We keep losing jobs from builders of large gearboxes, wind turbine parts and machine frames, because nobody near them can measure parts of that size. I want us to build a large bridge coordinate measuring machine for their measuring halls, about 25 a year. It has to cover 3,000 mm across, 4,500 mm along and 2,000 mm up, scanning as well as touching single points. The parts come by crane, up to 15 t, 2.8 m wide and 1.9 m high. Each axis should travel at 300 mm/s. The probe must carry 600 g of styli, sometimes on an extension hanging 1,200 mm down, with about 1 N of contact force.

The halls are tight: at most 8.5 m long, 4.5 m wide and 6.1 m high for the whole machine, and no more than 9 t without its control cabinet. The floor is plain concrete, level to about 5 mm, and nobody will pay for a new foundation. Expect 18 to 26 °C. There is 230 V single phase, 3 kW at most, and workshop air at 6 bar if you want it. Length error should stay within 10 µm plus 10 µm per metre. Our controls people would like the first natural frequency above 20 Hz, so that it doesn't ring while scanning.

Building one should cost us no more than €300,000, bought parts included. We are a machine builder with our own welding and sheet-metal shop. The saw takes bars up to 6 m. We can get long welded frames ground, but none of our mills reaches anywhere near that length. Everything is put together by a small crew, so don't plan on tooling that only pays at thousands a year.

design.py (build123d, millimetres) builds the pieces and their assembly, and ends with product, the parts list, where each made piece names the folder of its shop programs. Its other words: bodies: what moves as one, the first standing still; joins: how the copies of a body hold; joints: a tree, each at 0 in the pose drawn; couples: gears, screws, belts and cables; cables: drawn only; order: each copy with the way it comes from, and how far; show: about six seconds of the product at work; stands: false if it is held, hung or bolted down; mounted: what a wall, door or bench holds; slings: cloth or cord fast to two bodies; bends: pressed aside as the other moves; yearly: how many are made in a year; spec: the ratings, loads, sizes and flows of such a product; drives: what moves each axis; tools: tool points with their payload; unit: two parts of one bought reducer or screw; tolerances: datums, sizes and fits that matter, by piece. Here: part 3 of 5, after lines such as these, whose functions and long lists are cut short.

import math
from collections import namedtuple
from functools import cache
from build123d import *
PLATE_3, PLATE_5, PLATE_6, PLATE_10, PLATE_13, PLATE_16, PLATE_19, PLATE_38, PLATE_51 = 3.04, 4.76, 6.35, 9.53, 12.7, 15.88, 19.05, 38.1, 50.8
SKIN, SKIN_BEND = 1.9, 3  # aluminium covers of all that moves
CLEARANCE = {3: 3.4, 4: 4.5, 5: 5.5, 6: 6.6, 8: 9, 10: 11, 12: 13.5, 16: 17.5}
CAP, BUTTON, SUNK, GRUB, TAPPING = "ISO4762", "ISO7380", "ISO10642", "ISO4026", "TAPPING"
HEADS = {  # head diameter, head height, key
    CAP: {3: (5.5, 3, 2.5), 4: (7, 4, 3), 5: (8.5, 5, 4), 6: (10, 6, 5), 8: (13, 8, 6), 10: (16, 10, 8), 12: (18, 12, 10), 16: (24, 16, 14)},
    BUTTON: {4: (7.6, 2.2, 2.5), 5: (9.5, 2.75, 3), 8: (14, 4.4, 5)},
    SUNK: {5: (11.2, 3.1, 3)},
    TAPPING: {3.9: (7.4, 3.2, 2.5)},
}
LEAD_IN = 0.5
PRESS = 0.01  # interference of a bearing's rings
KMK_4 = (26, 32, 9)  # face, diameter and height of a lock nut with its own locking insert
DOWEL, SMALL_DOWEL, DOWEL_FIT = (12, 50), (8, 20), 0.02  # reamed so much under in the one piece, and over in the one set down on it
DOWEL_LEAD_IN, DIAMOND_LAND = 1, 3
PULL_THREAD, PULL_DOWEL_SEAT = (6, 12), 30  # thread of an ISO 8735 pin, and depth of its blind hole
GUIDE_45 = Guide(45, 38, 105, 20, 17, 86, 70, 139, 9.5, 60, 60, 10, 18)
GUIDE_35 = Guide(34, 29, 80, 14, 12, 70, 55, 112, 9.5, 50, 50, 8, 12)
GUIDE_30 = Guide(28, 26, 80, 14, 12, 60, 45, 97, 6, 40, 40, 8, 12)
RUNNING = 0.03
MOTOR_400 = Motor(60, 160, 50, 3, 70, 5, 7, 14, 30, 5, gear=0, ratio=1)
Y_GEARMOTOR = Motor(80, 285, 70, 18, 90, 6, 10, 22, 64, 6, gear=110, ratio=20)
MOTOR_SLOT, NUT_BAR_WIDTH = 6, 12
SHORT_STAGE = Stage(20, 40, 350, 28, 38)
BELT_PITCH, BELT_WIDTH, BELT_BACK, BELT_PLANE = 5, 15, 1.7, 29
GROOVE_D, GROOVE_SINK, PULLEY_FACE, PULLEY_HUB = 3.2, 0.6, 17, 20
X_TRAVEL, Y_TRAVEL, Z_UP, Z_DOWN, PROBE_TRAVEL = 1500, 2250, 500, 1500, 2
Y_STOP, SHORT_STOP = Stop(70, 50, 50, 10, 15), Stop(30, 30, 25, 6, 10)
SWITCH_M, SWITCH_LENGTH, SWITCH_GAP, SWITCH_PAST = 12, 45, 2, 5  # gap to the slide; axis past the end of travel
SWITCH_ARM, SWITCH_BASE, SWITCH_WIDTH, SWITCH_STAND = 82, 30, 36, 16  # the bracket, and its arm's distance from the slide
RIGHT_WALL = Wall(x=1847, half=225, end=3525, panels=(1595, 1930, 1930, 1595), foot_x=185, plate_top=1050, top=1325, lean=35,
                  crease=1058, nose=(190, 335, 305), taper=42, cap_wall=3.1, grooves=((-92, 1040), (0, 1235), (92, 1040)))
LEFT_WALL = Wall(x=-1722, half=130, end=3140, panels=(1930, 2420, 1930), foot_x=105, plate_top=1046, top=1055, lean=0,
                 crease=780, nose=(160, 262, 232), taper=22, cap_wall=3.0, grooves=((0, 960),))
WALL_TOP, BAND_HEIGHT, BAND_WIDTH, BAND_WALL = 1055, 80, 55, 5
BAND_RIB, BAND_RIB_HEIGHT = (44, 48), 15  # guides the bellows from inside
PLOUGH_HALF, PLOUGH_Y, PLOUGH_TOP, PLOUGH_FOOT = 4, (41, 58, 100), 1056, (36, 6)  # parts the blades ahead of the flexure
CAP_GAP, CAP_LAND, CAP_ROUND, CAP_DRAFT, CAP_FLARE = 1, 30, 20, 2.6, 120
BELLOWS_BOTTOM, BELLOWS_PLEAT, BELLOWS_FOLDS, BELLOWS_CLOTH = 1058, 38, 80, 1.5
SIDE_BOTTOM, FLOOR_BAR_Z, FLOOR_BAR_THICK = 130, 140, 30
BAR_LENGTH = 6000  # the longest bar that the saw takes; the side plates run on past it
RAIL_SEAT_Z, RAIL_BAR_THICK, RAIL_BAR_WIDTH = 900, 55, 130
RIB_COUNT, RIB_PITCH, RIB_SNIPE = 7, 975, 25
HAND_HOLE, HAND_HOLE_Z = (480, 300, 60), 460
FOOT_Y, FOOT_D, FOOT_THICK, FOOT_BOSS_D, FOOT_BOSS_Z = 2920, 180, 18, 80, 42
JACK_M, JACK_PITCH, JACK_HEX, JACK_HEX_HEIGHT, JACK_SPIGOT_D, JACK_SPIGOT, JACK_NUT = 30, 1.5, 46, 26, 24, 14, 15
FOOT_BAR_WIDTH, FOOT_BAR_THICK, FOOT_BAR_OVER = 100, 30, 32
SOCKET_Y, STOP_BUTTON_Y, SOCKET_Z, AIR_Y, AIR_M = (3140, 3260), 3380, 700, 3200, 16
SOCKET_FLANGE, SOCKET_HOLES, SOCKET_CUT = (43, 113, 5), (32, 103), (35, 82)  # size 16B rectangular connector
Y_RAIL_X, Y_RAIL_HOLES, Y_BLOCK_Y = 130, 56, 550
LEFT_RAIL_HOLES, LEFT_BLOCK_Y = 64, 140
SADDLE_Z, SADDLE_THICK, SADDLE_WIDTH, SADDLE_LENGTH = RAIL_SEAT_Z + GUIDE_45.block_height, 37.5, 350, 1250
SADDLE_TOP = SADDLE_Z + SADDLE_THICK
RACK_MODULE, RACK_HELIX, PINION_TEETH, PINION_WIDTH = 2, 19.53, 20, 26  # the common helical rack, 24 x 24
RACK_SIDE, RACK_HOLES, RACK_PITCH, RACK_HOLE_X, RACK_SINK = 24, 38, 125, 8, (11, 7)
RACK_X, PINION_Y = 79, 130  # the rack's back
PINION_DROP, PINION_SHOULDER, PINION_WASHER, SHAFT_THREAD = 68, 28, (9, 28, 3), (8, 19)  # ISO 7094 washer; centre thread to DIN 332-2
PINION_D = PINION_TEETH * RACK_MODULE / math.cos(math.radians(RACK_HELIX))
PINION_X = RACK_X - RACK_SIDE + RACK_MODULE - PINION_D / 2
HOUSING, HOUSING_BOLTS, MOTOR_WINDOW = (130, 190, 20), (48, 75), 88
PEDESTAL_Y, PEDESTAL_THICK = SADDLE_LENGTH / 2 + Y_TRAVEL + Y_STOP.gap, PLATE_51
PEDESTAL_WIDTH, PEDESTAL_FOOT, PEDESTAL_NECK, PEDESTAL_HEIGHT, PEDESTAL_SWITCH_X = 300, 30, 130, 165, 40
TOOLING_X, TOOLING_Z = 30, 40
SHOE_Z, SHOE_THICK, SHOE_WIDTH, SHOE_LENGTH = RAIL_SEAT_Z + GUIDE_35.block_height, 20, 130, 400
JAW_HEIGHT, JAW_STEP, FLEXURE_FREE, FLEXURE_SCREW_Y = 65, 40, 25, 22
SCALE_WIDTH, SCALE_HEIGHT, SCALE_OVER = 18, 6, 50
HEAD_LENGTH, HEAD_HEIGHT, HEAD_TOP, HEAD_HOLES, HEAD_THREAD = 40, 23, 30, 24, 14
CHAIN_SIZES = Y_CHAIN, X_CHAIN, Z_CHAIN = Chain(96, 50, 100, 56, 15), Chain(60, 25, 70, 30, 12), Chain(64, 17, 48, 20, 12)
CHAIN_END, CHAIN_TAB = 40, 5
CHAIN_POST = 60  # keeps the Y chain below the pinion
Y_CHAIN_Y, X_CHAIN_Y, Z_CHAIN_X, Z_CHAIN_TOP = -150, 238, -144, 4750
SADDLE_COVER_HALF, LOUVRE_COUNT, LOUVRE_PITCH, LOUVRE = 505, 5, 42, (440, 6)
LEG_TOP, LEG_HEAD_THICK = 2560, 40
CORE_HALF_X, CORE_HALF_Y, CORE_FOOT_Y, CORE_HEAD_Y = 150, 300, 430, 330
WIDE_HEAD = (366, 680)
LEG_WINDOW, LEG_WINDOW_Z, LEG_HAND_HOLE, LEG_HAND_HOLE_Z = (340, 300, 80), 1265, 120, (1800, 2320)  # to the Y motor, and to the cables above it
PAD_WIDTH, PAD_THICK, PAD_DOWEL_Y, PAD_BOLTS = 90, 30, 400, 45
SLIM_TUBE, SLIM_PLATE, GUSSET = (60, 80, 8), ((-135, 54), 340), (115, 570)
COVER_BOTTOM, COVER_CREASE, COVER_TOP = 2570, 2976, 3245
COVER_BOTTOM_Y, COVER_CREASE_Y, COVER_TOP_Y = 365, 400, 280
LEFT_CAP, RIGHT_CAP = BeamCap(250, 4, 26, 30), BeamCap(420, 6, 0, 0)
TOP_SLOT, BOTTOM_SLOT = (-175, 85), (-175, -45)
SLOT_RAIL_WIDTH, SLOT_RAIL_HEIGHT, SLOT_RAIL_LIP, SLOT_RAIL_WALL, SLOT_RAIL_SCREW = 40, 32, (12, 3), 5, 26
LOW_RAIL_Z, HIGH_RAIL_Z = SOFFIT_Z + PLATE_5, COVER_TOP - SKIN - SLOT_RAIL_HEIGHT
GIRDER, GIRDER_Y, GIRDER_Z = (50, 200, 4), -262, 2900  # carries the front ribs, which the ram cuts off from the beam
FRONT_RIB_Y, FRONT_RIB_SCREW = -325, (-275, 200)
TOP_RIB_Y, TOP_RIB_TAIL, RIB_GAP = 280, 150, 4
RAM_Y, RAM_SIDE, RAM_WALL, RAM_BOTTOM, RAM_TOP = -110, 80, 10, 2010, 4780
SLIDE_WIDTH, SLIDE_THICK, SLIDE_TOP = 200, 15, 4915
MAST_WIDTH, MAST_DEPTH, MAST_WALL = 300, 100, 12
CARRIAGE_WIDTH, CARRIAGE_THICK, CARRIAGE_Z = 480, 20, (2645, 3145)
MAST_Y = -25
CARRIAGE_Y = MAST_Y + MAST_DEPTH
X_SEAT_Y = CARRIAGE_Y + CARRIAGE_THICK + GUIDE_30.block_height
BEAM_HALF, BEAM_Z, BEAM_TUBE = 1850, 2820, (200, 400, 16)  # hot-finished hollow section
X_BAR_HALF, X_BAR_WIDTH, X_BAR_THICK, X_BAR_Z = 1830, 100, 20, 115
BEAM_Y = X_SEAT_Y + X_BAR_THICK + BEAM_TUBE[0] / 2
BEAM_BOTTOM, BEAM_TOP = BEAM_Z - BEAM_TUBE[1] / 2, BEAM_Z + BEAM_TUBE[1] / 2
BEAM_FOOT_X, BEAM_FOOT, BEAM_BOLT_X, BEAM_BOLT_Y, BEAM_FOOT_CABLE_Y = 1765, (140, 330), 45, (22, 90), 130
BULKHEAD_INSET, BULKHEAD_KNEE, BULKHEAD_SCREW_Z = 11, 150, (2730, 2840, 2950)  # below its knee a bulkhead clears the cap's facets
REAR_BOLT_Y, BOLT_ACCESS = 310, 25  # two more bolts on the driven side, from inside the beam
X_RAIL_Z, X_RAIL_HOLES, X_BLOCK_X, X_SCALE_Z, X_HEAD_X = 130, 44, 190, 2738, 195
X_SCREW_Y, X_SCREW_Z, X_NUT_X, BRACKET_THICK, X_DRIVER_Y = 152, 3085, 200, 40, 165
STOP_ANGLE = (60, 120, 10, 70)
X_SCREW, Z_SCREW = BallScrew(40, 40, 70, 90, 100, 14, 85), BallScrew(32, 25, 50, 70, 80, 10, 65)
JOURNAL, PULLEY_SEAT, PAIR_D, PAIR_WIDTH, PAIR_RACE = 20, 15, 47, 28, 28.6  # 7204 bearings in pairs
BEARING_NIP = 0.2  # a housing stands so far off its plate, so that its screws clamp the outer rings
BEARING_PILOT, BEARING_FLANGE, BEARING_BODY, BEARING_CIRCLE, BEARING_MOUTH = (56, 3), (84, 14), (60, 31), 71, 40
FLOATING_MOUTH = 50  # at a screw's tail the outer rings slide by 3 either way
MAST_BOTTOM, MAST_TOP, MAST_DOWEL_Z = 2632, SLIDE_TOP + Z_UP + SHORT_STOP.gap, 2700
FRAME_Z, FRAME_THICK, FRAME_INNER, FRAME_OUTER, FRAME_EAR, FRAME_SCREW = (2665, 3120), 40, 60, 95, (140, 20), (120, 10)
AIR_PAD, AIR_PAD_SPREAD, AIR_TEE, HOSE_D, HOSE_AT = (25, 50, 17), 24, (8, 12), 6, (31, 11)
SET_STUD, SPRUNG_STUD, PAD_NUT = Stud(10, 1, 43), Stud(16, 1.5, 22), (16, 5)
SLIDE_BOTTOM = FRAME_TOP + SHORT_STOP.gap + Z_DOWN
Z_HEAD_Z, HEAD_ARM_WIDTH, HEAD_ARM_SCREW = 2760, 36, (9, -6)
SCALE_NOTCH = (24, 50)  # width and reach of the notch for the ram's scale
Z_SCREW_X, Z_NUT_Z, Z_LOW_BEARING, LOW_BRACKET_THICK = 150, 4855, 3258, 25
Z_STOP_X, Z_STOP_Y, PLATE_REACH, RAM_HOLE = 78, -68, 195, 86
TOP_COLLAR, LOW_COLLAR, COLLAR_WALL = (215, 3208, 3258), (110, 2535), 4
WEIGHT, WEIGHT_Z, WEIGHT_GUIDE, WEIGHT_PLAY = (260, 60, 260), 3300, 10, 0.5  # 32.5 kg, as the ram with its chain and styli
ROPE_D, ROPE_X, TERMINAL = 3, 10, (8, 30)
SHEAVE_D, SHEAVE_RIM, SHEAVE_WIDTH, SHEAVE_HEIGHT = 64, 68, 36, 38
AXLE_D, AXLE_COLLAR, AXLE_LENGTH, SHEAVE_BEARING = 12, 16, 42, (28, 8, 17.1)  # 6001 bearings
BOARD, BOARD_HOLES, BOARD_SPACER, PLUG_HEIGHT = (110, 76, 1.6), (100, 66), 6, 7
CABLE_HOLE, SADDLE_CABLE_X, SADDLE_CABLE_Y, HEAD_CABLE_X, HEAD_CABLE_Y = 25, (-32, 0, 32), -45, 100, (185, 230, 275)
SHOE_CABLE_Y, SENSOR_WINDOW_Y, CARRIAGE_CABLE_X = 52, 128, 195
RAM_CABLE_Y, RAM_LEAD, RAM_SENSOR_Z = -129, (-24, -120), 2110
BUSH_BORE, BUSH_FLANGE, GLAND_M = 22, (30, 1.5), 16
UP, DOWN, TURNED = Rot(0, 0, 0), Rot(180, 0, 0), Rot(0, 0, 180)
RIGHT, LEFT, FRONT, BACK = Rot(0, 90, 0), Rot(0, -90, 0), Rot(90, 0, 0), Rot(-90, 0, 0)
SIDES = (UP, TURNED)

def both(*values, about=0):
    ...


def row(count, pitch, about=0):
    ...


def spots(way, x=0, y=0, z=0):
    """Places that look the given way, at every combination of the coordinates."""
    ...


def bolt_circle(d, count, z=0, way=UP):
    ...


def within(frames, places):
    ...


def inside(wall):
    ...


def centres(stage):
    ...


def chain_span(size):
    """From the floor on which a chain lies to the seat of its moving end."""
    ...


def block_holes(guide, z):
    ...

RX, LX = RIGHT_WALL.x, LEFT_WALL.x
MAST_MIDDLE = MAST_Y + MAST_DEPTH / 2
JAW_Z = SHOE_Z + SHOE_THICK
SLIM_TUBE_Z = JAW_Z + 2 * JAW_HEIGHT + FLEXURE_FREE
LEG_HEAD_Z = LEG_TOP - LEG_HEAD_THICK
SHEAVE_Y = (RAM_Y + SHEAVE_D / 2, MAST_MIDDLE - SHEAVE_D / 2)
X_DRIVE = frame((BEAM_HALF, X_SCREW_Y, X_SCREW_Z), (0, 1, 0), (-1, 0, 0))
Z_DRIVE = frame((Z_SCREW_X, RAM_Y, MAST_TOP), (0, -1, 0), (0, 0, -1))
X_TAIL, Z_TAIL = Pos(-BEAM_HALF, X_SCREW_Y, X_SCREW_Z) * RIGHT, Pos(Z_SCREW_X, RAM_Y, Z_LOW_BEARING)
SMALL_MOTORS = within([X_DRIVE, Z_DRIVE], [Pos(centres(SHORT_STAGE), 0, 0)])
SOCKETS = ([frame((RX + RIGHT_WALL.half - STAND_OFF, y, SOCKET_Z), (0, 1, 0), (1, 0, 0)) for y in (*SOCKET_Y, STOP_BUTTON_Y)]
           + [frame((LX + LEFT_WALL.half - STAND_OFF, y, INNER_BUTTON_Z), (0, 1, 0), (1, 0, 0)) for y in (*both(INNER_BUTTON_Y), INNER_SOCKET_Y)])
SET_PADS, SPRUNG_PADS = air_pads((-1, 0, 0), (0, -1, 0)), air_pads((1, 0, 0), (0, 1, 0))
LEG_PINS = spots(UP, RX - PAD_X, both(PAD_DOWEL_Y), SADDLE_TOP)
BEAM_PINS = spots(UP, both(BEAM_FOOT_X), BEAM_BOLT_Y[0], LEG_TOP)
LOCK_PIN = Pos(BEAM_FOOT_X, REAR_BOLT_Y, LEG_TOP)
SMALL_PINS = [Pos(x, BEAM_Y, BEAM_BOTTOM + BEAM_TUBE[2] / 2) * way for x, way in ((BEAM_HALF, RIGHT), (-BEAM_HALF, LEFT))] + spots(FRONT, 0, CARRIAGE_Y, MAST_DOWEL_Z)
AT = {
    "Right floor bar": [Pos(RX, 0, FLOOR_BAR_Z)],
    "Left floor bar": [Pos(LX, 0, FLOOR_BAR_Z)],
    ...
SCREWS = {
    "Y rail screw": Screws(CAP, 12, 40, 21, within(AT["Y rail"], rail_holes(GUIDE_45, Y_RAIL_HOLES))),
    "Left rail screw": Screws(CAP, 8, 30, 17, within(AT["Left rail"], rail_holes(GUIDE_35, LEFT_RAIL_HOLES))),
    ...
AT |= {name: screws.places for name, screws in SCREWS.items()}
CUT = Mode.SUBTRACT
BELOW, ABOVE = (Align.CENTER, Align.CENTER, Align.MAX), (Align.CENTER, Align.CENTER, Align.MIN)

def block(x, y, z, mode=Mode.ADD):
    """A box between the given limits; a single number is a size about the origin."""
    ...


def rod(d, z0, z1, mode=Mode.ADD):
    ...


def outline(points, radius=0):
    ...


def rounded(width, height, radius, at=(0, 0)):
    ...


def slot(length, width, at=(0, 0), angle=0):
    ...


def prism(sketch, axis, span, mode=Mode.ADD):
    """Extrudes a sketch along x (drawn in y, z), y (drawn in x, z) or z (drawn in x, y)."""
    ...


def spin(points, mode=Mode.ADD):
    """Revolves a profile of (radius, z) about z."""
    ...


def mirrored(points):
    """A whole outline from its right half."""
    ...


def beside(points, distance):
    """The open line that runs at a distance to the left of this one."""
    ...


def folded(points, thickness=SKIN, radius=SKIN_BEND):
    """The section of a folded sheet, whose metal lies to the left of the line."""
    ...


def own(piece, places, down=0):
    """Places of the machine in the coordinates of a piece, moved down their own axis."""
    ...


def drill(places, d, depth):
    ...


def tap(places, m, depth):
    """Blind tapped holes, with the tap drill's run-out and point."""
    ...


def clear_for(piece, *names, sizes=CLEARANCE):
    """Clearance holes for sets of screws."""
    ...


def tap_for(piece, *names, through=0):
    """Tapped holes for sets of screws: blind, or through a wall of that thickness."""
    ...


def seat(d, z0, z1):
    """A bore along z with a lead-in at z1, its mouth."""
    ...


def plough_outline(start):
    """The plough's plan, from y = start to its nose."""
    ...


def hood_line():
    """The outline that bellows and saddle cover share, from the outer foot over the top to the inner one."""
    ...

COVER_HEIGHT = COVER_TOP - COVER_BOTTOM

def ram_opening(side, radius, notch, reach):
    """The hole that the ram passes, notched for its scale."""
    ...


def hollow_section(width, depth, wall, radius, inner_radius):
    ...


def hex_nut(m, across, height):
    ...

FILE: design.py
def rail_bar(name, width, *screws):
    """Seat for a rail, ground on the finished wall; the rail is aligned optically, as no mill here cuts a shoulder so long"""
    with BuildPart() as part:
        block(width, BAR_LENGTH, (-RAIL_BAR_THICK, 0))
        tap_for(name, *screws)
    return part.part


@cache
def make_right_rail_bar():
    return rail_bar("Right rail bar", RAIL_BAR_WIDTH, "Y rail screw", "Pedestal bolt")


@cache
def make_rack_bar():
    return rail_bar("Rack bar", RAIL_BAR_WIDTH, "Y rail screw", "Pedestal bolt", "Rack screw")


@cache
def make_left_rail_bar():
    return rail_bar("Left rail bar", 2 * inside(LEFT_WALL), "Left rail screw")


def side_plate(name, wall, band_screws, sockets=()):
    """Half the length of one side, with hand holes for the welder and a notch over the jack screw."""
    with BuildPart() as part:
        block(PLATE_16, (0, wall.end), (SIDE_BOTTOM, wall.plate_top))
        for y in row(3, RIB_PITCH, 1.5 * RIB_PITCH):
            prism(rounded(*HAND_HOLE, (y, HAND_HOLE_Z)), "x", PLATE_16, CUT)
        prism(rounded(40, 40, 8, (FOOT_Y, SIDE_BOTTOM)), "x", PLATE_16, CUT)
        tap_for(name, "Skirt screw", "Panel screw", through=PLATE_16)
        tap_for(name, band_screws)
        for at in own(name, sockets):
            prism(rounded(*SOCKET_CUT, 2, (at.position.Y, at.position.Z)), "x", PLATE_16, CUT)
        if sockets:
            tap_for(name, "Socket screw", "Earth screw", through=PLATE_16)
            drill(own(name, AT["Air coupling"]), AIR_M, PLATE_16)  # tapped M16 x 1.5
    return part.part


@cache
def make_right_side_plate():
    return side_plate("Right side plate", RIGHT_WALL, "Right band screw")


@cache
def make_socket_side_plate():
    return side_plate("Socket side plate", RIGHT_WALL, "Right band screw", SOCKETS[:3])


@cache
def make_left_side_plate():
    return side_plate("Left side plate", LEFT_WALL, "Left band screw")


@cache
def make_button_side_plate():
    return side_plate("Button side plate", LEFT_WALL, "Left band screw", SOCKETS[4:])


def end_plate(name, wall, cap_screws, board=False):
    """Closes the wall, and carries its cap and the fixed end of the bellows."""
    half, top = wall.half - wall.cap_wall, wall.top - 5
    shoulder = [(half, wall.crease - 10)] * bool(wall.lean)
    with BuildPart() as part:
        prism(outline(mirrored([(half, SIDE_BOTTOM - 10), *shoulder, (half - wall.lean, top)]), CAP_ROUND), "y", (0, PLATE_19))
        tap_for(name, cap_screws)
        if board:
            tap_for(name, "Board screw")
    return part.part


@cache
def make_right_front_plate():
    return end_plate("Right front plate", RIGHT_WALL, "Right cap screw")


@cache
def make_right_rear_plate():
    return end_plate("Right rear plate", RIGHT_WALL, "Right cap screw", board=True)


@cache
def make_left_end_plate():
    return end_plate("Left end plate", LEFT_WALL, "Left cap screw")


def foot_bar(wall):
    with BuildPart() as part:
        block(2 * (wall.foot_x + FOOT_BAR_OVER), FOOT_BAR_WIDTH, (-FOOT_BAR_THICK, 0))
        drill(spots(UP, both(wall.foot_x)), JACK_M, FOOT_BAR_THICK)  # tapped M30 x 1.5
    return part.part


@cache
def make_right_foot_bar():
    return foot_bar(RIGHT_WALL)


@cache
def make_left_foot_bar():
    return foot_bar(LEFT_WALL)


# ---------------------------------------------------------------- Y drive and legs


def pin_seats(piece, pins, depth, size=DOWEL):
    drill(own(piece, pins), size[0] - DOWEL_FIT, depth)


def pin_holes(piece, pins, depth, size=DOWEL):
    """In the piece that is set down on the pins, with a countersink to find them."""
    r = (size[0] + DOWEL_FIT) / 2
    drill(own(piece, pins, -depth), 2 * r, depth)
    with Locations(*own(piece, pins)):
        Cone(r + DOWEL_LEAD_IN, r, DOWEL_LEAD_IN, align=ABOVE, mode=CUT)


def motor_slots(motor):
    """Pilot and screw holes of a motor, drawn out so that the belt can be tensioned."""
    with BuildSketch() as sketch:
        SlotCenterToCenter(MOTOR_SLOT, motor.pilot + 0.6)
        with PolarLocations(motor.circle / 2, 4, 45, rotate=False):
            SlotCenterToCenter(MOTOR_SLOT, CLEARANCE[motor.m])
    return sketch.sketch


def motor_bar(motor):
    """Takes two of a motor's screws behind the slots, and slides with them."""
    spread = motor.circle / math.sqrt(2)
    with BuildPart() as part:
        prism(rounded(spread + NUT_BAR_WIDTH + 2, NUT_BAR_WIDTH, 2), "z", (0, PLATE_6))
        drill(spots(UP, both(spread / 2), 0, PLATE_6), motor.m, PLATE_6)
    return part.part


@cache
def make_motor_bar():
    return motor_bar(MOTOR_400)


@cache
def make_switch_bracket():
    """The slot sets where the switch trips; the switch's two nuts set its gap."""
    near, far = (stop.gap - SWITCH_PAST for stop in (SHORT_STOP, Y_STOP))
    with BuildPart() as part:
        prism(folded([(-SWITCH_BASE, 0), (0, 0), (0, SWITCH_ARM)], PLATE_3, 4), "x", SWITCH_WIDTH)
        prism(slot(far - near + 6 + SWITCH_M, SWITCH_M + 0.6, (0, (near + far) / 2), 90), "y", (-PLATE_3, 0), CUT)
        clear_for("Switch bracket", "Switch bracket screw")
    return part.part

@cache
def make_saddle():
    with BuildPart() as part:
        prism(rounded(SADDLE_WIDTH, SADDLE_LENGTH, 5), "z", (0, SADDLE_THICK))
        prism(rounded(MOTOR_WINDOW, MOTOR_WINDOW, 10, (PINION_X, PINION_Y)), "z", (0, SADDLE_THICK), CUT)
        clear_for("Saddle", "Saddle screw", "Housing bolt", "Saddle chain screw")
        drill(own("Saddle", AT["Saddle head screw"]), CLEARANCE[4], SADDLE_THICK)
        tap_for("Saddle", "Leg bolt", through=SADDLE_THICK)
        tap_for("Saddle", "Earth screw")
        pin_seats("Saddle", LEG_PINS, SADDLE_THICK)
        drill(spots(UP, SADDLE_CABLE_X, SADDLE_CABLE_Y, SADDLE_THICK), CABLE_HOLE, SADDLE_THICK)
    return part.part


@cache
def make_drive_housing():
    """Hangs under the saddle and holds the Y gearmotor. It shifts by 0.5 on its bolts, to set the mesh."""
    with BuildPart() as part:
        prism(rounded(*HOUSING[:2], 10), "z", (-HOUSING[2], 0))
        seat(Y_GEARMOTOR.pilot, -HOUSING[2], 0)
        tap_for("Drive housing", "Y motor screw", "Housing bolt", through=HOUSING[2])
    return part.part


@cache
def make_chain_post():
    with BuildPart() as part:
        block(CHAIN_END, CHAIN_END, (0, CHAIN_POST))
        clear_for("Chain post", "Saddle chain screw")
    return part.part


@cache
def make_pedestal():
    """Ends the Y travel: holds a buffer and a limit switch."""
    half, neck = PEDESTAL_WIDTH / 2, PEDESTAL_NECK / 2
    with BuildPart() as part:
        with BuildSketch(Plane.XZ) as side:
            Polygon(*mirrored([(half, 0), (half, PEDESTAL_FOOT), (neck, PEDESTAL_FOOT), (neck, PEDESTAL_HEIGHT)]), align=None)
            fillet([v for v in side.vertices() if abs(abs(v.X) - neck) < 1], 12)
        extrude(amount=-PEDESTAL_THICK)
        drill(spots(FRONT, both(TOOLING_X), 0, TOOLING_Z), CLEARANCE[6], PEDESTAL_THICK)  # tooling holes
        clear_for("Pedestal", "Pedestal bolt")
        tap(own("Pedestal", AT["Y buffer"][:1]), Y_STOP.m, Y_STOP.stud + 3)
        tap_for("Pedestal", "Switch bracket screw")
    return part.part


@cache
def make_leg_side():
    """The leg alone holds the bridge against yaw, so its box is open only at the motor and at two hand holes."""
    height = LEG_HEAD_Z - SADDLE_TOP
    with BuildPart() as part:
        prism(outline(mirrored([(CORE_FOOT_Y, 0), (CORE_HEAD_Y, height)])), "x", PLATE_13)
        prism(rounded(*LEG_WINDOW, (0, LEG_WINDOW_Z - SADDLE_TOP)), "x", PLATE_13, CUT)
        drill(spots(RIGHT, PLATE_13 / 2, 0, [z - SADDLE_TOP for z in LEG_HAND_HOLE_Z]), LEG_HAND_HOLE, PLATE_13)
    return part.part


@cache
def make_leg_web():
    with BuildPart() as part:
        block(2 * (CORE_HALF_X - PLATE_13), PLATE_13, (0, LEG_HEAD_Z - SADDLE_TOP))
    return part.part


@cache
def make_leg_pad():
    with BuildPart() as part:
        block(PAD_WIDTH, (CORE_HALF_Y + PLATE_13 - PAD_DOWEL_Y, SADDLE_COVER_HALF - PLATE_10 - PAD_DOWEL_Y), (0, PAD_THICK))
        clear_for("Leg pad", "Leg bolt")
        pin_holes("Leg pad", LEG_PINS, PAD_THICK)
        tap_for("Leg pad", "Frame screw")
    return part.part


def leg_head(name, x, length, cable_holes, d):
    with BuildPart() as part:
        block(x, length, (-LEG_HEAD_THICK, 0))
        tap_for(name, "Beam bolt", through=LEG_HEAD_THICK)
        tap_for(name, "Rear beam bolt", "Shell screw")
        pin_seats(name, BEAM_PINS, LEG_HEAD_THICK)
        drill(cable_holes, d, LEG_HEAD_THICK)
    return part.part


@cache
def make_wide_leg_head():
    with BuildPart() as part:
        add(leg_head("Wide leg head", *WIDE_HEAD, spots(UP, HEAD_CABLE_X, HEAD_CABLE_Y), CABLE_HOLE))
        pin_seats("Wide leg head", [LOCK_PIN], PULL_DOWEL_SEAT)
    return part.part


@cache
def make_slim_leg_head():
    return leg_head("Slim leg head", *SLIM_PLATE, spots(UP, -BEAM_FOOT_X - LX, BEAM_FOOT_CABLE_Y), 13)


@cache
def make_saddle_frame():
    """Carries the saddle covers and draws a bellows."""
    (foot, _), (shoulder, top) = beside(hood_line(), SKIN)[:2]
    rib_x, rib_z = RIGHT_WALL.half - BAND_RIB[0] + 4, WALL_TOP + BAND_RIB_HEIGHT + 4
    right = [(CORE_HALF_X, SADDLE_TOP + 3), (CORE_HALF_X, rib_z), (rib_x, rib_z), (rib_x, BELLOWS_BOTTOM), (foot, BELLOWS_BOTTOM), (shoulder, BELLOWS_BOTTOM + top)]
    with BuildPart() as part:
        prism(outline(mirrored(right), 5), "y", (-PLATE_10, 0))
        clear_for("Saddle frame", "Frame screw")
        tap_for("Saddle frame", "Saddle cover screw")
    return part.part


@cache
def make_shoe():
    with BuildPart() as part:
        block(SHOE_WIDTH, SHOE_LENGTH, (0, SHOE_THICK))
        clear_for("Shoe", "Shoe screw")
        drill(own("Shoe", AT["Shoe head screw"]), CLEARANCE[4], SHOE_THICK)
        tap_for("Shoe", "Plough screw")
        drill(spots(UP, 0, SHOE_CABLE_Y, SHOE_THICK), 13, SHOE_THICK)
    return part.part


@cache
def make_plough():
    """Parts the lip seals ahead of the flexure, and shields the read head's cable from them."""
    (back, _, nose), (width, thick), height = PLOUGH_Y, PLOUGH_FOOT, PLOUGH_TOP - JAW_Z
    with BuildPart() as part:
        prism(rounded(width, nose - back, 3, (0, (back + nose) / 2)), "z", (0, thick))
        prism(plough_outline(back), "z", (0, height))
        prism(slot(2 * (SHOE_CABLE_Y - back) + 4.6, 4.6, (0, back), 90), "z", (0, height), CUT)
        clear_for("Plough", "Plough screw")
    return part.part


@cache
def make_jaw():
    """The flexure stands on its shoulder and is clamped to its cheek."""
    with BuildPart() as part:
        block(*SLIM_TUBE[:2], (0, JAW_HEIGHT))
        block((-PLATE_5 / 2, SLIM_TUBE[0]), SLIM_TUBE[1], (JAW_HEIGHT - JAW_STEP, JAW_HEIGHT), CUT)
        tap_for("Jaw", "Flexure screw", through=(SLIM_TUBE[0] - PLATE_5) / 2)
    return part.part


@cache
def make_flexure():
    """Lets the beam grow with temperature without loading the rails; laser-cut, not wire-eroded"""
    with BuildPart() as part:
        prism(rounded(SLIM_TUBE[1], FLEXURE_FREE + 2 * JAW_STEP, 2), "x", PLATE_5)
        clear_for("Flexure", "Flexure screw")
    return part.part


@cache
def make_flexure_clamp():
    with BuildPart() as part:
        prism(rounded(SLIM_TUBE[1], JAW_STEP - 2, 3), "x", (0, PLATE_10))
        clear_for("Flexure clamp", "Flexure screw")
    return part.part


@cache
def make_slim_leg_tube():
    with BuildPart() as part:
        prism(hollow_section(*SLIM_TUBE, 1.5 * SLIM_TUBE[2], 0.5 * SLIM_TUBE[2]), "z", (0, LEG_HEAD_Z - SLIM_TUBE_Z))
        drill(spots(RIGHT, SLIM_TUBE[0] / 2, 0, 100), 6.6, SLIM_TUBE[2])  # vent for welding
    return part.part


@cache
def make_gusset():
    reach, drop = GUSSET
    with BuildPart() as part:
        prism(outline([(0, -15), (0, -drop), (12, -drop), (reach, -12), (reach, 0), (15, 0)]), "x", PLATE_10)
    return part.part


def head_spacer(reach):
    """Ground to set a read head's gap; reach runs from the scale's seat to the face that carries the head."""
    height = reach - HEAD_TOP
    with BuildPart() as part:
        block(SCALE_WIDTH, HEAD_LENGTH, (0, height))
        drill(spots(UP, 0, both(HEAD_HOLES / 2), height), CLEARANCE[4], height)
    return part.part


@cache
def make_saddle_spacer():
    return head_spacer(GUIDE_45.block_height)


@cache
def make_shoe_spacer():
    return head_spacer(GUIDE_35.block_height)


@cache
def make_carriage_spacer():
    return head_spacer(GUIDE_30.block_height)


@cache
def make_arm_spacer():
    return head_spacer(FRAME_OUTER - RAM_SIDE / 2)


# ---------------------------------------------------------------- Beam and X drive


@cache
def make_beam():
    with BuildPart() as part:
        prism(hollow_section(*BEAM_TUBE, 2 * BEAM_TUBE[2], BEAM_TUBE[2]), "x", 2 * BEAM_HALF)
        tap_for("Beam", "Bulkhead screw")
        tap_for("Beam", "Chain screw", "Earth screw", through=BEAM_TUBE[2])
        rear_row = [*AT["Rear beam bolt"], LOCK_PIN * Pos(0, 0, SCREWS["Rear beam bolt"].grip)]
        drill(own("Beam", rear_row), CLEARANCE[16], BEAM_TUBE[2])
        drill(own("Beam", rear_row, BEAM_TUBE[2] - BEAM_TUBE[1]), BOLT_ACCESS, BEAM_TUBE[2])
        pin_seats("Beam", SMALL_PINS[:2], SMALL_DOWEL[1], SMALL_DOWEL)
    return part.part


@cache
def make_beam_foot():
    height = BEAM_BOTTOM - LEG_TOP
    with BuildPart() as part:
        block(BEAM_FOOT[0], (0, BEAM_FOOT[1]), (0, height))
        drill(spots(UP, both(BEAM_BOLT_X), (*BEAM_BOLT_Y, REAR_BOLT_Y), height), CLEARANCE[16], height)
        pin_holes("Beam foot", BEAM_PINS, height)
        drill(spots(UP, 0, REAR_BOLT_Y, height), DOWEL[0] - DOWEL_FIT, height)
        drill(spots(UP, 0, BEAM_FOOT_CABLE_Y, height), 13, height)
    return part.part


@cache
def make_x_bar():
    with BuildPart() as part:
        block(X_BAR_WIDTH, 2 * X_BAR_HALF, (-X_BAR_THICK, 0))
        tap_for("X bar", "X rail screw", "Stop angle screw", through=X_BAR_THICK)
    return part.part


def cover_rib(name, points):
    """Takes the backs of the slot rails on its edge, and the soffit below."""
    prism(outline(points, 2), "x", PLATE_13)
    tap_for(name, "Rib screw", "Soffit screw")


RIB_TOP = HIGH_RAIL_Z + SLOT_RAIL_HEIGHT - 2
BEAM_FLAT = both(BEAM_TUBE[0] / 2 - 2 * BEAM_TUBE[2], about=BEAM_Y)


def under_cover(z):
    """How far a rib may reach toward the sloping panel."""
    return COVER_CREASE_Y - (COVER_CREASE_Y - COVER_TOP_Y) * (z - COVER_CREASE) / (COVER_TOP - COVER_CREASE) - 2 * RIB_GAP


@cache
def make_top_rib():
    """Sits on the beam's rear corner, behind the X chain, and reaches over the chain to the rear top rail."""
    nose, under, rear, tail = TOP_SLOT[1] + SLOT_RAIL_WIDTH, HIGH_RAIL_Z + RIB_GAP, BEAM_Y + BEAM_TUBE[0] / 2, BEAM_TOP - TOP_RIB_TAIL
    with BuildPart() as part:
        cover_rib("Top rib", [(TOP_RIB_Y, BEAM_TOP), (rear - BEAM_TUBE[2], BEAM_TOP), (rear, BEAM_TOP - BEAM_TUBE[2]), (rear, tail), (rear + BEAM_TUBE[2], tail),
                              (under_cover(COVER_CREASE), COVER_CREASE), (under_cover(RIB_TOP), RIB_TOP), (nose, RIB_TOP), (nose, under), (TOP_RIB_Y - 20, under), (TOP_RIB_Y, under - 20)])
    return part.part


@cache
def make_bottom_rib():
    """Hangs under the beam, and reaches beneath the carriage to the rear bottom rail."""
    nose, top = BOTTOM_SLOT[1] + SLOT_RAIL_WIDTH, LOW_RAIL_Z + SLOT_RAIL_HEIGHT - RIB_GAP
    with BuildPart() as part:
        cover_rib("Bottom rib", [(nose, LOW_RAIL_Z), (BEAM_FLAT[1], LOW_RAIL_Z), (BEAM_FLAT[1], BEAM_BOTTOM), (BEAM_FLAT[0], BEAM_BOTTOM), (X_SEAT_Y, top), (nose, top)])
    return part.part


@cache
def make_front_rib():
    """Joins both front rails to the girder; the two at the ends are screwed to the bulkheads."""
    nose, back, low = TOP_SLOT[0] - SLOT_RAIL_WIDTH, GIRDER_Y + GIRDER[0] / 2, LOW_RAIL_Z + SLOT_RAIL_HEIGHT
    with BuildPart() as part:
        cover_rib("Front rib", [(FRONT_RIB_Y, LOW_RAIL_Z), (nose, LOW_RAIL_Z), (nose, low), (back, low + 30), (back, HIGH_RAIL_Z - 30), (nose, HIGH_RAIL_Z), (nose, RIB_TOP),
                                (GIRDER_Y, RIB_TOP), (FRONT_RIB_Y, GIRDER_Z + GIRDER[1] / 2)])
        block(PLATE_13, (back - GIRDER[0], back), both(GIRDER[1] / 2, about=GIRDER_Z), CUT)
        drill(spots(RIGHT, PLATE_13 / 2, FRONT_RIB_SCREW[0], both(FRONT_RIB_SCREW[1], about=GIRDER_Z)), 8, PLATE_13)
    return part.part


@cache
def make_front_girder():
    """Sags 0.7 under the front covers."""
    with BuildPart() as part:
        prism(hollow_section(*GIRDER, 1, 0.3), "x", 2 * BEAM_HALF)
        drill(spots(BACK, 0, GIRDER[0] / 2), 6.6, GIRDER[2])  # vent for welding
    return part.part


@cache
def make_stop_angle():
    base, upright, t, length = STOP_ANGLE
    with BuildPart() as part:
        block(length, (0, base), (0, t))
        block(length, (0, t), (0, upright))
        clear_for("Stop angle", "Stop angle screw")
        drill(own("Stop angle", AT["Buffer"]), SHORT_STOP.m, t)
        tap_for("Stop angle", "Switch bracket screw", through=t)
    return part.part


def bearing_seat(piece, at, thickness, mouth=BEARING_MOUTH):
    """Pilot for a bearing housing; its floor retains the outer rings, unless the mouth is wide enough to let them float."""
    drill(own(piece, [at]), BEARING_PILOT[0], BEARING_PILOT[1])
    drill(own(piece, [at]), mouth, thickness)


def bulkhead(name, screw_end, drive):
    """Carries a bearing of the X screw, and the ends of the front girder and of the four slot rails."""
    low, high = LOW_RAIL_Z - COVER_BOTTOM + 1, COVER_HEIGHT - SKIN - 4
    crease = COVER_CREASE - COVER_BOTTOM
    knee = COVER_BOTTOM_Y + (COVER_CREASE_Y - COVER_BOTTOM_Y) * BULKHEAD_KNEE / crease
    edge = [(y - BULKHEAD_INSET, z) for y, z in ((COVER_BOTTOM_Y - LEFT_CAP.facet, low), (knee, BULKHEAD_KNEE), (COVER_CREASE_Y, crease), (COVER_TOP_Y, high))]
    with BuildPart() as part:
        prism(outline(mirrored(edge), 10), "x", (0, PLATE_13))
        with Locations(*own(name, within(AT["Slot rail"], [Pos(0, -SLOT_RAIL_WIDTH / 2, 0)]))):
            Box(3 * BEAM_HALF, SLOT_RAIL_WIDTH + 1, SLOT_RAIL_HEIGHT, align=ABOVE, mode=CUT)
        prism(rounded(140, 380, 40, (-130, 320)), "x", (0, PLATE_13), CUT)
        prism(rounded(120, 300, 30, (BEAM_Y, BEAM_Z - COVER_BOTTOM)), "x", (0, PLATE_13), CUT)
        bearing_seat(name, screw_end, PLATE_13, BEARING_MOUTH if drive else FLOATING_MOUTH)
        clear_for(name, "Bulkhead screw", "Bearing screw", "Girder screw")
        pin_holes(name, SMALL_PINS[:2], PLATE_13, SMALL_DOWEL)
        tap_for(name, "Slot rail screw")
        if drive:
            extrude(Plane(own(name, SMALL_MOTORS)[0]) * motor_slots(MOTOR_400), -PLATE_13, mode=CUT)
            prism(rounded(X_CHAIN.width + 20, 22, 6, (X_CHAIN_Y + 8, BEAM_TOP + X_CHAIN.height / 2 - COVER_BOTTOM)), "x", (0, PLATE_13), CUT)
            prism(rounded(44, 100, 10, (SENSOR_WINDOW_Y, BEAM_Z - COVER_BOTTOM)), "x", (0, PLATE_13), CUT)
            tap_for(name, "Board screw", through=PLATE_13)
    return part.part


@cache
def make_drive_bulkhead():
    return bulkhead("Drive bulkhead", X_DRIVE, drive=True)


@cache
def make_tail_bulkhead():
    return bulkhead("Tail bulkhead", X_TAIL, drive=False)


def housing_line(nip):
    """The outside of a bearing housing, from its nose; its flange stands off the plate by the nip."""
    (pilot, sunk), (flange, thick), (body, length) = BEARING_PILOT, BEARING_FLANGE, BEARING_BODY
    r, nose = pilot / 2 - 0.02, BEARING_NIP - sunk
    return [(r - LEAD_IN, nose), (r, nose + LEAD_IN), (r, nip), (flange / 2, nip), (flange / 2, thick), (body / 2, thick), (body / 2, length - 1), (body / 2 - 1, length)]


def bearing_housing(nip, bore, bore_end):
    line = housing_line(nip)
    nose, length = line[0][1], line[-1][1]
    with BuildPart() as part:
        spin([(0, nose), *line, (0, length)])
        seat(bore, bore_end, nose)
        rod(BEARING_MOUTH + 2, 0, length, CUT)
        drill(bolt_circle(BEARING_CIRCLE, 4, BEARING_FLANGE[1]), 6, BEARING_FLANGE[1])
    return part.part


FIXED_SEAT = (BEARING_NIP, PAIR_D - PRESS, PAIR_WIDTH - BEARING_PILOT[1])
FLOATING_SEAT = (0, PAIR_D + RUNNING, PAIR_WIDTH)


@cache
def make_bearing_housing():
    """Locates a ball screw at its driven end."""
    return bearing_housing(*FIXED_SEAT)


@cache
def make_floating_housing():
    """Lets a ball screw's tail slide, for length error and growth."""
    return bearing_housing(*FLOATING_SEAT)


@cache
def make_x_nut_bracket():
    front, top = CARRIAGE_Y + CARRIAGE_THICK - X_SCREW_Y, BEAM_TOP + chain_span(X_CHAIN) - X_SCREW_Z
    back, shoulder, land = X_SCREW.flange_d / 2 + 2, CARRIAGE_Z[1] - X_SCREW_Z, both(20, about=X_DRIVER_Y - X_SCREW_Y)
    with BuildPart() as part:
        prism(outline([(front, -back), (back, -back), (back, back), (land[1], top), (land[0], top), (front, shoulder)], 4), "x", BRACKET_THICK)
        drill(own("X nut bracket", AT["X nut"]), X_SCREW.nut_d + 0.2, BRACKET_THICK)
        chamfer(part.edges().filter_by(GeomType.CIRCLE).group_by(SortBy.RADIUS)[-1].sort_by(Axis.X)[-1], LEAD_IN)
        tap_for("X nut bracket", "X nut screw", "X bracket screw", "Driver screw")
    return part.part


def chain_driver(name, reach):
    with BuildPart() as part:
        prism(rounded(24 + reach, CHAIN_END, 4, (reach / 2, 0)), "z", (0, PLATE_6))
        clear_for(name, "Driver screw")
    return part.part


@cache
def make_x_chain_driver():
    return chain_driver("X chain driver", X_CHAIN_Y - X_DRIVER_Y)


@cache
def make_chain_driver():
    return chain_driver("Chain driver", -Z_CHAIN_X)


# ---------------------------------------------------------------- Carriage, mast and Z drive


@cache
def make_carriage():
    """Joins the X blocks to the mast, with an ear for the nut bracket."""
    half, (low, high) = CARRIAGE_WIDTH / 2, (z - BEAM_Z for z in CARRIAGE_Z)
    with BuildPart() as part:
        prism(outline([(-half, low), (half, low), (half, high), (-MAST_WIDTH / 2, high), (-half, -low)], 12), "y", (0, CARRIAGE_THICK))
        prism(rounded(150, 260, 30, (0, 110)), "y", (0, CARRIAGE_THICK), CUT)
        drill(spots(FRONT, CARRIAGE_CABLE_X), 20, CARRIAGE_THICK)
        clear_for("Carriage", "Carriage screw", "Mast screw", "X bracket screw")
        drill(own("Carriage", AT["Carriage head screw"]), CLEARANCE[4], CARRIAGE_THICK)
        pin_seats("Carriage", SMALL_PINS[2:], CARRIAGE_THICK, SMALL_DOWEL)
    return part.part


def mast_section(stock=0):
    """Outline and hollow of the extrusion, with grinding stock on its two broad faces."""
    x, y, edge = MAST_WIDTH / 2, MAST_DEPTH / 2, 2
    return (mirrored([(x - edge - stock, -y - stock), (x, edge - y), (x, y - edge), (x - edge - stock, y + stock)]),
            mirrored([(x - MAST_WALL, MAST_WALL - y), (x - MAST_WALL, y - MAST_WALL)]))


@cache
def make_mast():
    """Carries the bearing frames on its ground front, right before the carriage. Above them it bears only the drive, and guides the counterweight inside."""
    with BuildPart() as part:
        for line, mode in zip(mast_section(), (Mode.ADD, CUT)):
            prism(outline(line), "z", (0, MAST_TOP - MAST_BOTTOM), mode)
        tap_for("Mast", "Bearing frame screw", "Mast screw", "Low bracket screw", "Top collar screw", "Tower screw", "Board screw", "Earth screw", through=MAST_WALL)
        tap_for("Mast", "Mast foot screw", "Mast head screw")
        tap(own("Mast", AT["Chain screw"][4:], CHAIN_TAB), 5, 9)
        pin_holes("Mast", SMALL_PINS[2:], MAST_WALL, SMALL_DOWEL)
    return part.part


@cache
def make_bearing_frame():
    """Holds eight air pads round the ram. The upper one also takes the lower Z stop, and the lower one the read head's arm."""
    half, back, (reach, thick) = FRAME_OUTER, MAST_Y - RAM_Y, FRAME_EAR
    upper = AT["Bearing frame"][1].inverse()
    with BuildPart() as part:
        prism(outline(mirrored([(half, -half), (half, back - thick), (reach, back - thick), (reach, back)]), 9), "z", FRAME_THICK)
        prism(rounded(2 * FRAME_INNER, 2 * FRAME_INNER, 9), "z", FRAME_THICK, CUT)
        for pads, stud in ((SET_PADS, SET_STUD), (SPRUNG_PADS, SPRUNG_STUD)):  # tapped with the studs' fine pitches
            drill(own("Bearing frame", pads[:4], RAM_SIDE / 2 - half), stud.m, half - FRAME_INNER)
        clear_for("Bearing frame", "Bearing frame screw")
        tap_for("Bearing frame", "Arm screw")
        tap([upper * AT["Buffer"][2]], SHORT_STOP.m, SHORT_STOP.stud + 2)
        tap([upper * at * Pos(0, 0, -PLATE_3) for at in AT["Switch bracket screw"][8:10]], 5, 11)
    return part.part


@cache
def make_head_arm():
    """Holds the Z read head between the bearing frames, level with the X guide."""
    low, high = -FRAME_THICK / 2 + 4, Z_HEAD_Z - FRAME_Z[0] + HEAD_LENGTH / 2 + 4
    with BuildPart() as part:
        prism(rounded(HEAD_ARM_WIDTH, high - low, 4, (0, (low + high) / 2)), "x", (0, PLATE_10))
        clear_for("Head arm", "Arm screw", "Arm head screw")
    return part.part


@cache
def make_mast_foot_plate():
    half, front = MAST_WIDTH / 2, BOTTOM_SLOT[0] + 2
    with BuildPart() as part:
        prism(outline(mirrored([(LOW_COLLAR[0] + 5, front), (half, MAST_Y), (half, CARRIAGE_Y)]), 4), "z", (-PLATE_13, 0))
        prism(Pos(0, RAM_Y) * ram_opening(RAM_HOLE, 6, *SCALE_NOTCH), "z", (-PLATE_13, 0), CUT)
        clear_for("Mast foot plate", "Mast foot screw", "Ram collar screw")
    return part.part


@cache
def make_mast_head_plate():
    """Carries the Z motor, the screw's upper bearing and the sheaves."""
    half, front = MAST_WIDTH / 2, RAM_Y - centres(SHORT_STAGE) - 45
    with BuildPart() as part:
        prism(outline([(-half, CARRIAGE_Y), (-half, MAST_Y), (-100, RAM_Y - 15), (100, front), (PLATE_REACH, front), (PLATE_REACH, MAST_Y - 30), (half, MAST_Y), (half, CARRIAGE_Y)], 4),
              "z", (0, PLATE_13))
        bearing_seat("Mast head plate", Z_DRIVE, PLATE_13)
        extrude(Plane(own("Mast head plate", SMALL_MOTORS)[1]) * motor_slots(MOTOR_400), -PLATE_13, mode=CUT)
        drill(spots(UP, both(ROPE_X), (RAM_Y, MAST_MIDDLE), PLATE_13), 9, PLATE_13)
        clear_for("Mast head plate", "Mast head screw", "Bearing screw", "Cheek screw")
        drill(own("Mast head plate", AT["Buffer"][3:]), SHORT_STOP.m, PLATE_13)
        tap_for("Mast head plate", "Switch bracket screw", through=PLATE_13)
    return part.part


@cache
def make_z_bearing_bracket():
    half, mast, side = PLATE_REACH - Z_SCREW_X, MAST_Y - RAM_Y, MAST_WIDTH / 2 - Z_SCREW_X
    lug = side + SCREWS["Low bracket screw"].grip
    with BuildPart() as part:
        prism(outline([(-half, -half), (half, -half), (half, half), (lug, mast), (lug, mast + 85), (side, mast + 85), (side, mast - 20), (-half, half)], 8), "z", (-LOW_BRACKET_THICK, 0))
        bearing_seat("Z bearing bracket", Z_TAIL, LOW_BRACKET_THICK, FLOATING_MOUTH)
        clear_for("Z bearing bracket", "Low bearing screw", "Low bracket screw")
    return part.part


@cache
def make_slide():
    """Joins the ram's top to the nut bracket, and meets both Z stops."""
    with BuildPart() as part:
        block(SLIDE_WIDTH, (0, SLIDE_THICK), (0, SLIDE_TOP - SLIDE_BOTTOM))
        clear_for("Slide", "Ram screw", "Z bracket screw")
    return part.part


@cache
def make_z_nut_bracket():
    half = RAM_SIDE / 2
    with BuildPart() as part:
        prism(outline([(50 - Z_SCREW_X, half), (50 - Z_SCREW_X, half - 30), (-half, -half), (half, -half), (half, half)], 4), "z", BRACKET_THICK)
        seat(Z_SCREW.nut_d + 0.2, -BRACKET_THICK / 2, BRACKET_THICK / 2)
        tap_for("Z nut bracket", "Z nut screw", "Z bracket screw")
    return part.part


@cache
def make_ram_cap():
    with BuildPart() as part:
        prism(rounded(RAM_SIDE + 6, RAM_SIDE + 3, 3, (0, -1.5)), "z", (0, PLATE_13))
        clear_for("Ram cap", "Ram cap screw")
        drill(own("Ram cap", AT["Rope terminal"]), 6, PLATE_13)
        drill(own("Ram cap", AT["Cable gland"]), GLAND_M, PLATE_13)  # tapped M16 x 1.5
        drill([Pos(RAM_LEAD[0], RAM_LEAD[1] - RAM_Y, PLATE_13)], CLEARANCE[6], PLATE_13)
    return part.part


@cache
def make_counterweight():
    with BuildPart() as part:
        block(*WEIGHT[:2], (0, WEIGHT[2]))
        tap_for("Counterweight", "Weight guide screw")
        tap(own("Counterweight", AT["Rope terminal"][2:]), 6, 14)
    return part.part


@cache
def make_weight_guide():
    with BuildPart() as part:
        prism(rounded(*(side - 2 * (MAST_WALL + WEIGHT_PLAY) for side in (MAST_WIDTH, MAST_DEPTH)), 6), "z", (0, WEIGHT_GUIDE))
        prism(slot(2 * ROPE_X + 16, 16), "z", (0, WEIGHT_GUIDE), CUT)
        clear_for("Weight guide", "Weight guide screw")
    return part.part


@cache
def make_sheave_cheek():
    half = (SHEAVE_Y[1] - SHEAVE_Y[0]) / 2
    with BuildPart() as part:
        prism(outline(mirrored([(half + 28, 0), (half + 16, SHEAVE_HEIGHT + 16)]), 4), "x", PLATE_13)
        clear_for("Sheave cheek", "Axle screw")
        tap_for("Sheave cheek", "Cheek screw")
    return part.part


@cache
def make_sheave_axle():
    end, shoulder, r = AXLE_LENGTH / 2, SHEAVE_WIDTH / 2 - SHEAVE_BEARING[1], (AXLE_D + PRESS) / 2
    half = [(r - LEAD_IN, end), (r, end - LEAD_IN), (r, shoulder), (AXLE_COLLAR / 2, shoulder)]
    with BuildPart() as part:
        spin([(0, end), *half, *[(r, -z) for r, z in reversed(half)], (0, -end)])
        tap([Pos(0, 0, end), Pos(0, 0, -end) * DOWN], 5, 12)
    return part.part


ROPE_GROOVE = 4


@cache
def make_sheave():
    """One groove for each of the two ropes."""
    end, root = SHEAVE_WIDTH / 2, (SHEAVE_D - ROPE_D + ROPE_GROOVE) / 2
    with BuildPart() as part:
        rod(SHEAVE_RIM, -end, end)
        rod(SHEAVE_BEARING[0] - 4, -end, end, CUT)
        for side in (-1, 1):
            seat(SHEAVE_BEARING[0] - PRESS, side * (end - SHEAVE_BEARING[1]), side * end)
            revolve(Plane.XZ * slot(10 + ROPE_GROOVE, ROPE_GROOVE, (root + 5, side * ROPE_X)), Axis.Z, mode=CUT)
    return part.part


@cache
def make_wiper():
    """Felt frame that the ram squeezes by a tenth."""
    with BuildPart() as part:
        prism(rounded(RAM_SIDE + 32, RAM_SIDE + 32, 6), "z", (0, 5))
        prism(ram_opening(RAM_SIDE - 2.8, 2, SCALE_WIDTH, RAM_SIDE / 2 + SCALE_HEIGHT - 0.5), "z", (0, 5), CUT)
    return part.part


@cache
def make_junction_board():
    """Fuses the 24 V rail, makes 5 V for the read heads, and gathers the switches and the sensors' bus into one cable.

    One board serves wall, bridge and carriage, so some of its plugs stay free. Its lamp is for service, with the cover off.
    """
    with BuildPart() as part:
        prism(rounded(*BOARD[:2], 3), "z", (0, BOARD[2]))
        drill(spots(UP, both(BOARD_HOLES[0] / 2), both(BOARD_HOLES[1] / 2), BOARD[2]), 3.2, BOARD[2])
    return part.part


# ---------------------------------------------------------------- Bought parts


@cache
def standard_screw(kind, m, length):
    with BuildPart() as part:
        shank = [(0, -length), (m / 2 - 0.1 * m, -length), (m / 2, 0.1 * m - length)]
        if kind == GRUB:
            top, key = 0, m / 2
            spin([*shank, (m / 2, 0), (0, 0)])
        else:
            d, height, key = HEADS[kind][m]
            top = 0 if kind == SUNK else height
            head = {CAP: [(m / 2, 0), (d / 2, 0), (d / 2, 0.9 * height), (0.45 * d, height)], SUNK: [(m / 2, -height), (d / 2, 0)]}
            spin([*shank, *head.get(kind, [(m / 2, 0), (d / 2, 0), (d / 2, 0.15 * height), (0.4 * d, 0.65 * height), (0.23 * d, height)]), (0, top)])
        with BuildSketch(Plane.XY.offset(top)):
            RegularPolygon(key / 2, 6, major_radius=False)
        extrude(amount=-0.55 * key, mode=CUT)
    return part.part


def screw(name):
    return standard_screw(*SCREWS[name][:3])


def dowel(d, length):
    with BuildPart() as part:
        rod(d, 0, length)
        chamfer(part.edges().filter_by(GeomType.CIRCLE), d / 10)
    return part.part


@cache
def make_dowel():
    return dowel(*DOWEL)


@cache
def make_small_dowel():
    return dowel(*SMALL_DOWEL)


@cache
def make_pull_dowel():
    """Hardened; the thread in its upper end draws it out of its blind hole."""
    with BuildPart() as part:
        add(make_dowel())
        tap(spots(UP, z=DOWEL[1]), *PULL_THREAD)
    return part.part


@cache
def make_diamond_pin():
    """Ground to m6 like the round pin. Its upper half bears only across the line to that pin, so that their distance may be out by 0.1."""
    d, length = DOWEL
    with BuildPart() as part:
        add(make_dowel())
        for side in SIDES:
            prism(side * outline(mirrored([(0, d / 3), (d / 2, DIAMOND_LAND / 2), (d / 2, d)])), "z", (length / 2, length), CUT)
    return part.part


def rail_section(guide, play=0):
    half, h, waist = guide.width / 2 + play, guide.height, 0.36 * guide.width + play
    return outline(mirrored([(half, 0), (half, 0.25 * h), (waist, 0.42 * h), (waist, 0.55 * h), (half, 0.72 * h), (half, 0.9 * h), (half - 0.1 * h, h + play)]))

def rail(guide, holes):
    with BuildPart() as part:
        prism(rail_section(guide), "y", holes * guide.pitch)
        places = spots(UP, 0, row(holes, guide.pitch), guide.height)
        drill(places, guide.sink_d, guide.sink)
        drill(places, 0.65 * guide.sink_d, guide.height)
    return part.part


def guide_block(guide):
    """Steel body between its two return caps and seals."""
    with BuildPart() as part:
        block(guide.block_width, 0.72 * guide.block_length, (guide.under, guide.block_height))
        block(guide.block_width - 2, guide.block_length, (guide.under, guide.block_height - 1))
        prism(rail_section(guide, RUNNING), "y", guide.block_length, CUT)
        drill(block_holes(guide, guide.block_height), guide.m, guide.thread)
    return part.part


@cache
def make_y_rail():
    return rail(GUIDE_45, Y_RAIL_HOLES)


@cache
def make_left_rail():
    return rail(GUIDE_35, LEFT_RAIL_HOLES)


@cache
def make_x_rail():
    return rail(GUIDE_30, X_RAIL_HOLES)


@cache
def make_y_block():
    return guide_block(GUIDE_45)


@cache
def make_left_block():
    return guide_block(GUIDE_35)


@cache
def make_x_block():
    return guide_block(GUIDE_30)


def air_pad(stud):
    """Porous carbon pad on a ball stud, with a tee for the hose. It flies 0.005 above the ram; the gap is drawn wider"""
    (width, length, thick), (tee, high), start = AIR_PAD, AIR_TEE, FRAME_INNER - RAM_SIDE / 2
    with BuildPart() as part:
        prism(rounded(width, length, 2), "z", (RUNNING, thick))
        block(tee, (0, length / 2 + high), (thick - high, thick))
        drill(spots(RIGHT, tee / 2, *HOSE_AT), HOSE_D, tee)
        rod(7, thick, start)
        rod(stud.m, start, start + stud.length)
        with BuildSketch(Plane.XY.offset(start + stud.length)):
            RegularPolygon(2.5, 6, major_radius=False)
        extrude(amount=-4, mode=CUT)
    return part.part


@cache
def make_set_pad():
    return air_pad(SET_STUD)


@cache
def make_sprung_pad():
    return air_pad(SPRUNG_STUD)


@cache
def make_pad_nut():
    return hex_nut(SET_STUD.m, *PAD_NUT)


def linear_scale(travel):
    """The scale floats in a self-adhesive track."""
    with BuildPart() as part:
        block(SCALE_WIDTH, travel + 2 * SCALE_OVER, (0, SCALE_HEIGHT - 2))
        block(SCALE_WIDTH - 6, travel + 2 * SCALE_OVER, (0, SCALE_HEIGHT))
    return part.part


@cache
def make_y_scale():
    return linear_scale(2 * Y_TRAVEL)


@cache
def make_x_scale():
    return linear_scale(2 * X_TRAVEL)


@cache
def make_z_scale():
    return linear_scale(Z_UP + Z_DOWN)


@cache
def make_read_head():
    with BuildPart() as part:
        block(SCALE_WIDTH, HEAD_LENGTH, (-HEAD_HEIGHT, 0))
        drill(spots(UP, 0, both(HEAD_HOLES / 2)), 4, HEAD_THREAD)
    return part.part


@cache
def make_y_rack():
    """Drawn to its pitch line, and in one length; it comes in three"""
    places = spots(UP, 0, row(RACK_HOLES, RACK_PITCH), RACK_SIDE)
    with BuildPart() as part:
        block((RACK_HOLE_X + RACK_MODULE - RACK_SIDE, RACK_HOLE_X), RACK_HOLES * RACK_PITCH, (0, RACK_SIDE))
        drill(places, *RACK_SINK)
        drill(places, 7, RACK_SIDE)
    return part.part


@cache
def make_y_pinion():
    """Two halves, sprung against each other to take up the backlash; drawn as one, to the pitch circle"""
    with BuildPart() as part:
        rod(PINION_D - 2 * RUNNING, 0, PINION_WIDTH)
        seat(Y_GEARMOTOR.shaft + 2 * PRESS, 0, PINION_WIDTH)
        rod(PINION_WASHER[1] + 1, 0, PINION_WASHER[2], CUT)
        key(Y_GEARMOTOR.shaft, Y_GEARMOTOR.key, (0, PINION_WIDTH), 0.03, CUT)
    return part.part


@cache
def make_pinion_washer():
    return ring(*PINION_WASHER)


@cache
def make_bearing_nut():
    """Its face is bevelled, so that it bears on a bearing's inner ring only."""
    face, d, height = KMK_4
    with BuildPart() as part:
        spin([(JOURNAL / 2, 0), (face / 2, 0), (d / 2, 2), (d / 2, height), (JOURNAL / 2, height)])
        with PolarLocations(d / 2, 4):
            Box(4, 5, height, align=ABOVE, mode=CUT)
    return part.part


def key(shaft, width, span, play=0, mode=Mode.ADD):
    """A parallel key to DIN 6885 that stands 2 above its shaft, or the keyway for it."""
    block((0, shaft / 2 + 2 + 3 * play), width + play, span, mode)


SCREW_NOSE = BEARING_PILOT[1] + 10


def turning_screw(size, length):
    """Bearing journals and a nut thread at both ends, and a keyed seat for the pulley."""
    shoulder, tip = PAIR_WIDTH - BEARING_PILOT[1], -BELT_PLANE - PULLEY_HUB
    with BuildPart() as part:
        rod(JOURNAL, -SCREW_NOSE, length + SCREW_NOSE)
        rod(JOURNAL + PRESS, 1 - BEARING_PILOT[1], length + BEARING_PILOT[1] - 1)
        rod(min(size.d, PAIR_RACE - 1), shoulder, length - shoulder)
        rod(size.d, shoulder + 10, length - shoulder - 10)
        rod(PULLEY_SEAT, tip, 0)
        key(PULLEY_SEAT, 5, (tip + 1, 10 - BELT_PLANE))
    return part.part


@cache
def make_x_screw():
    return turning_screw(X_SCREW, 2 * BEAM_HALF)


@cache
def make_z_screw():
    return turning_screw(Z_SCREW, MAST_TOP - Z_LOW_BEARING)


def flanged_nut(size):
    with BuildPart() as part:
        rod(size.flange_d, 0, size.flange)
        rod(size.nut_d, size.flange - size.nut_length, 0)
        rod(size.d + 2 * RUNNING, -size.nut_length, size.flange, CUT)
        drill(bolt_circle(size.circle, 4, size.flange), CLEARANCE[6], size.flange)
    return part.part


@cache
def make_x_nut():
    return flanged_nut(X_SCREW)


@cache
def make_z_nut():
    return flanged_nut(Z_SCREW)


def ring(bore, d, width):
    with BuildPart() as part:
        rod(d, 0, width)
        rod(bore, 0, width, CUT)
    return part.part


@cache
def make_bearing_inner_rings():
    return ring(JOURNAL, PAIR_RACE, PAIR_WIDTH)


@cache
def make_bearing_outer_rings():
    return ring(PAIR_RACE + 2 * RUNNING, PAIR_D, PAIR_WIDTH)


@cache
def make_sheave_bearing_inner():
    return ring(AXLE_D, SHEAVE_BEARING[2], SHEAVE_BEARING[1])


@cache
def make_sheave_bearing_outer():
    return ring(SHEAVE_BEARING[2] + 2 * RUNNING, *SHEAVE_BEARING[:2])


MOTOR_PLUG, KEY_LENGTH = 22, 24


def rotor_core(motor, play=0):
    return motor.flange / 2 + 2 * play, motor.gear + 20 - play, (motor.length + motor.gear) / 2 + 10 + play


def planet_carrier(motor, play=0):
    return motor.flange / 2 + 2 * play, 15 - play, motor.gear - 15 + play
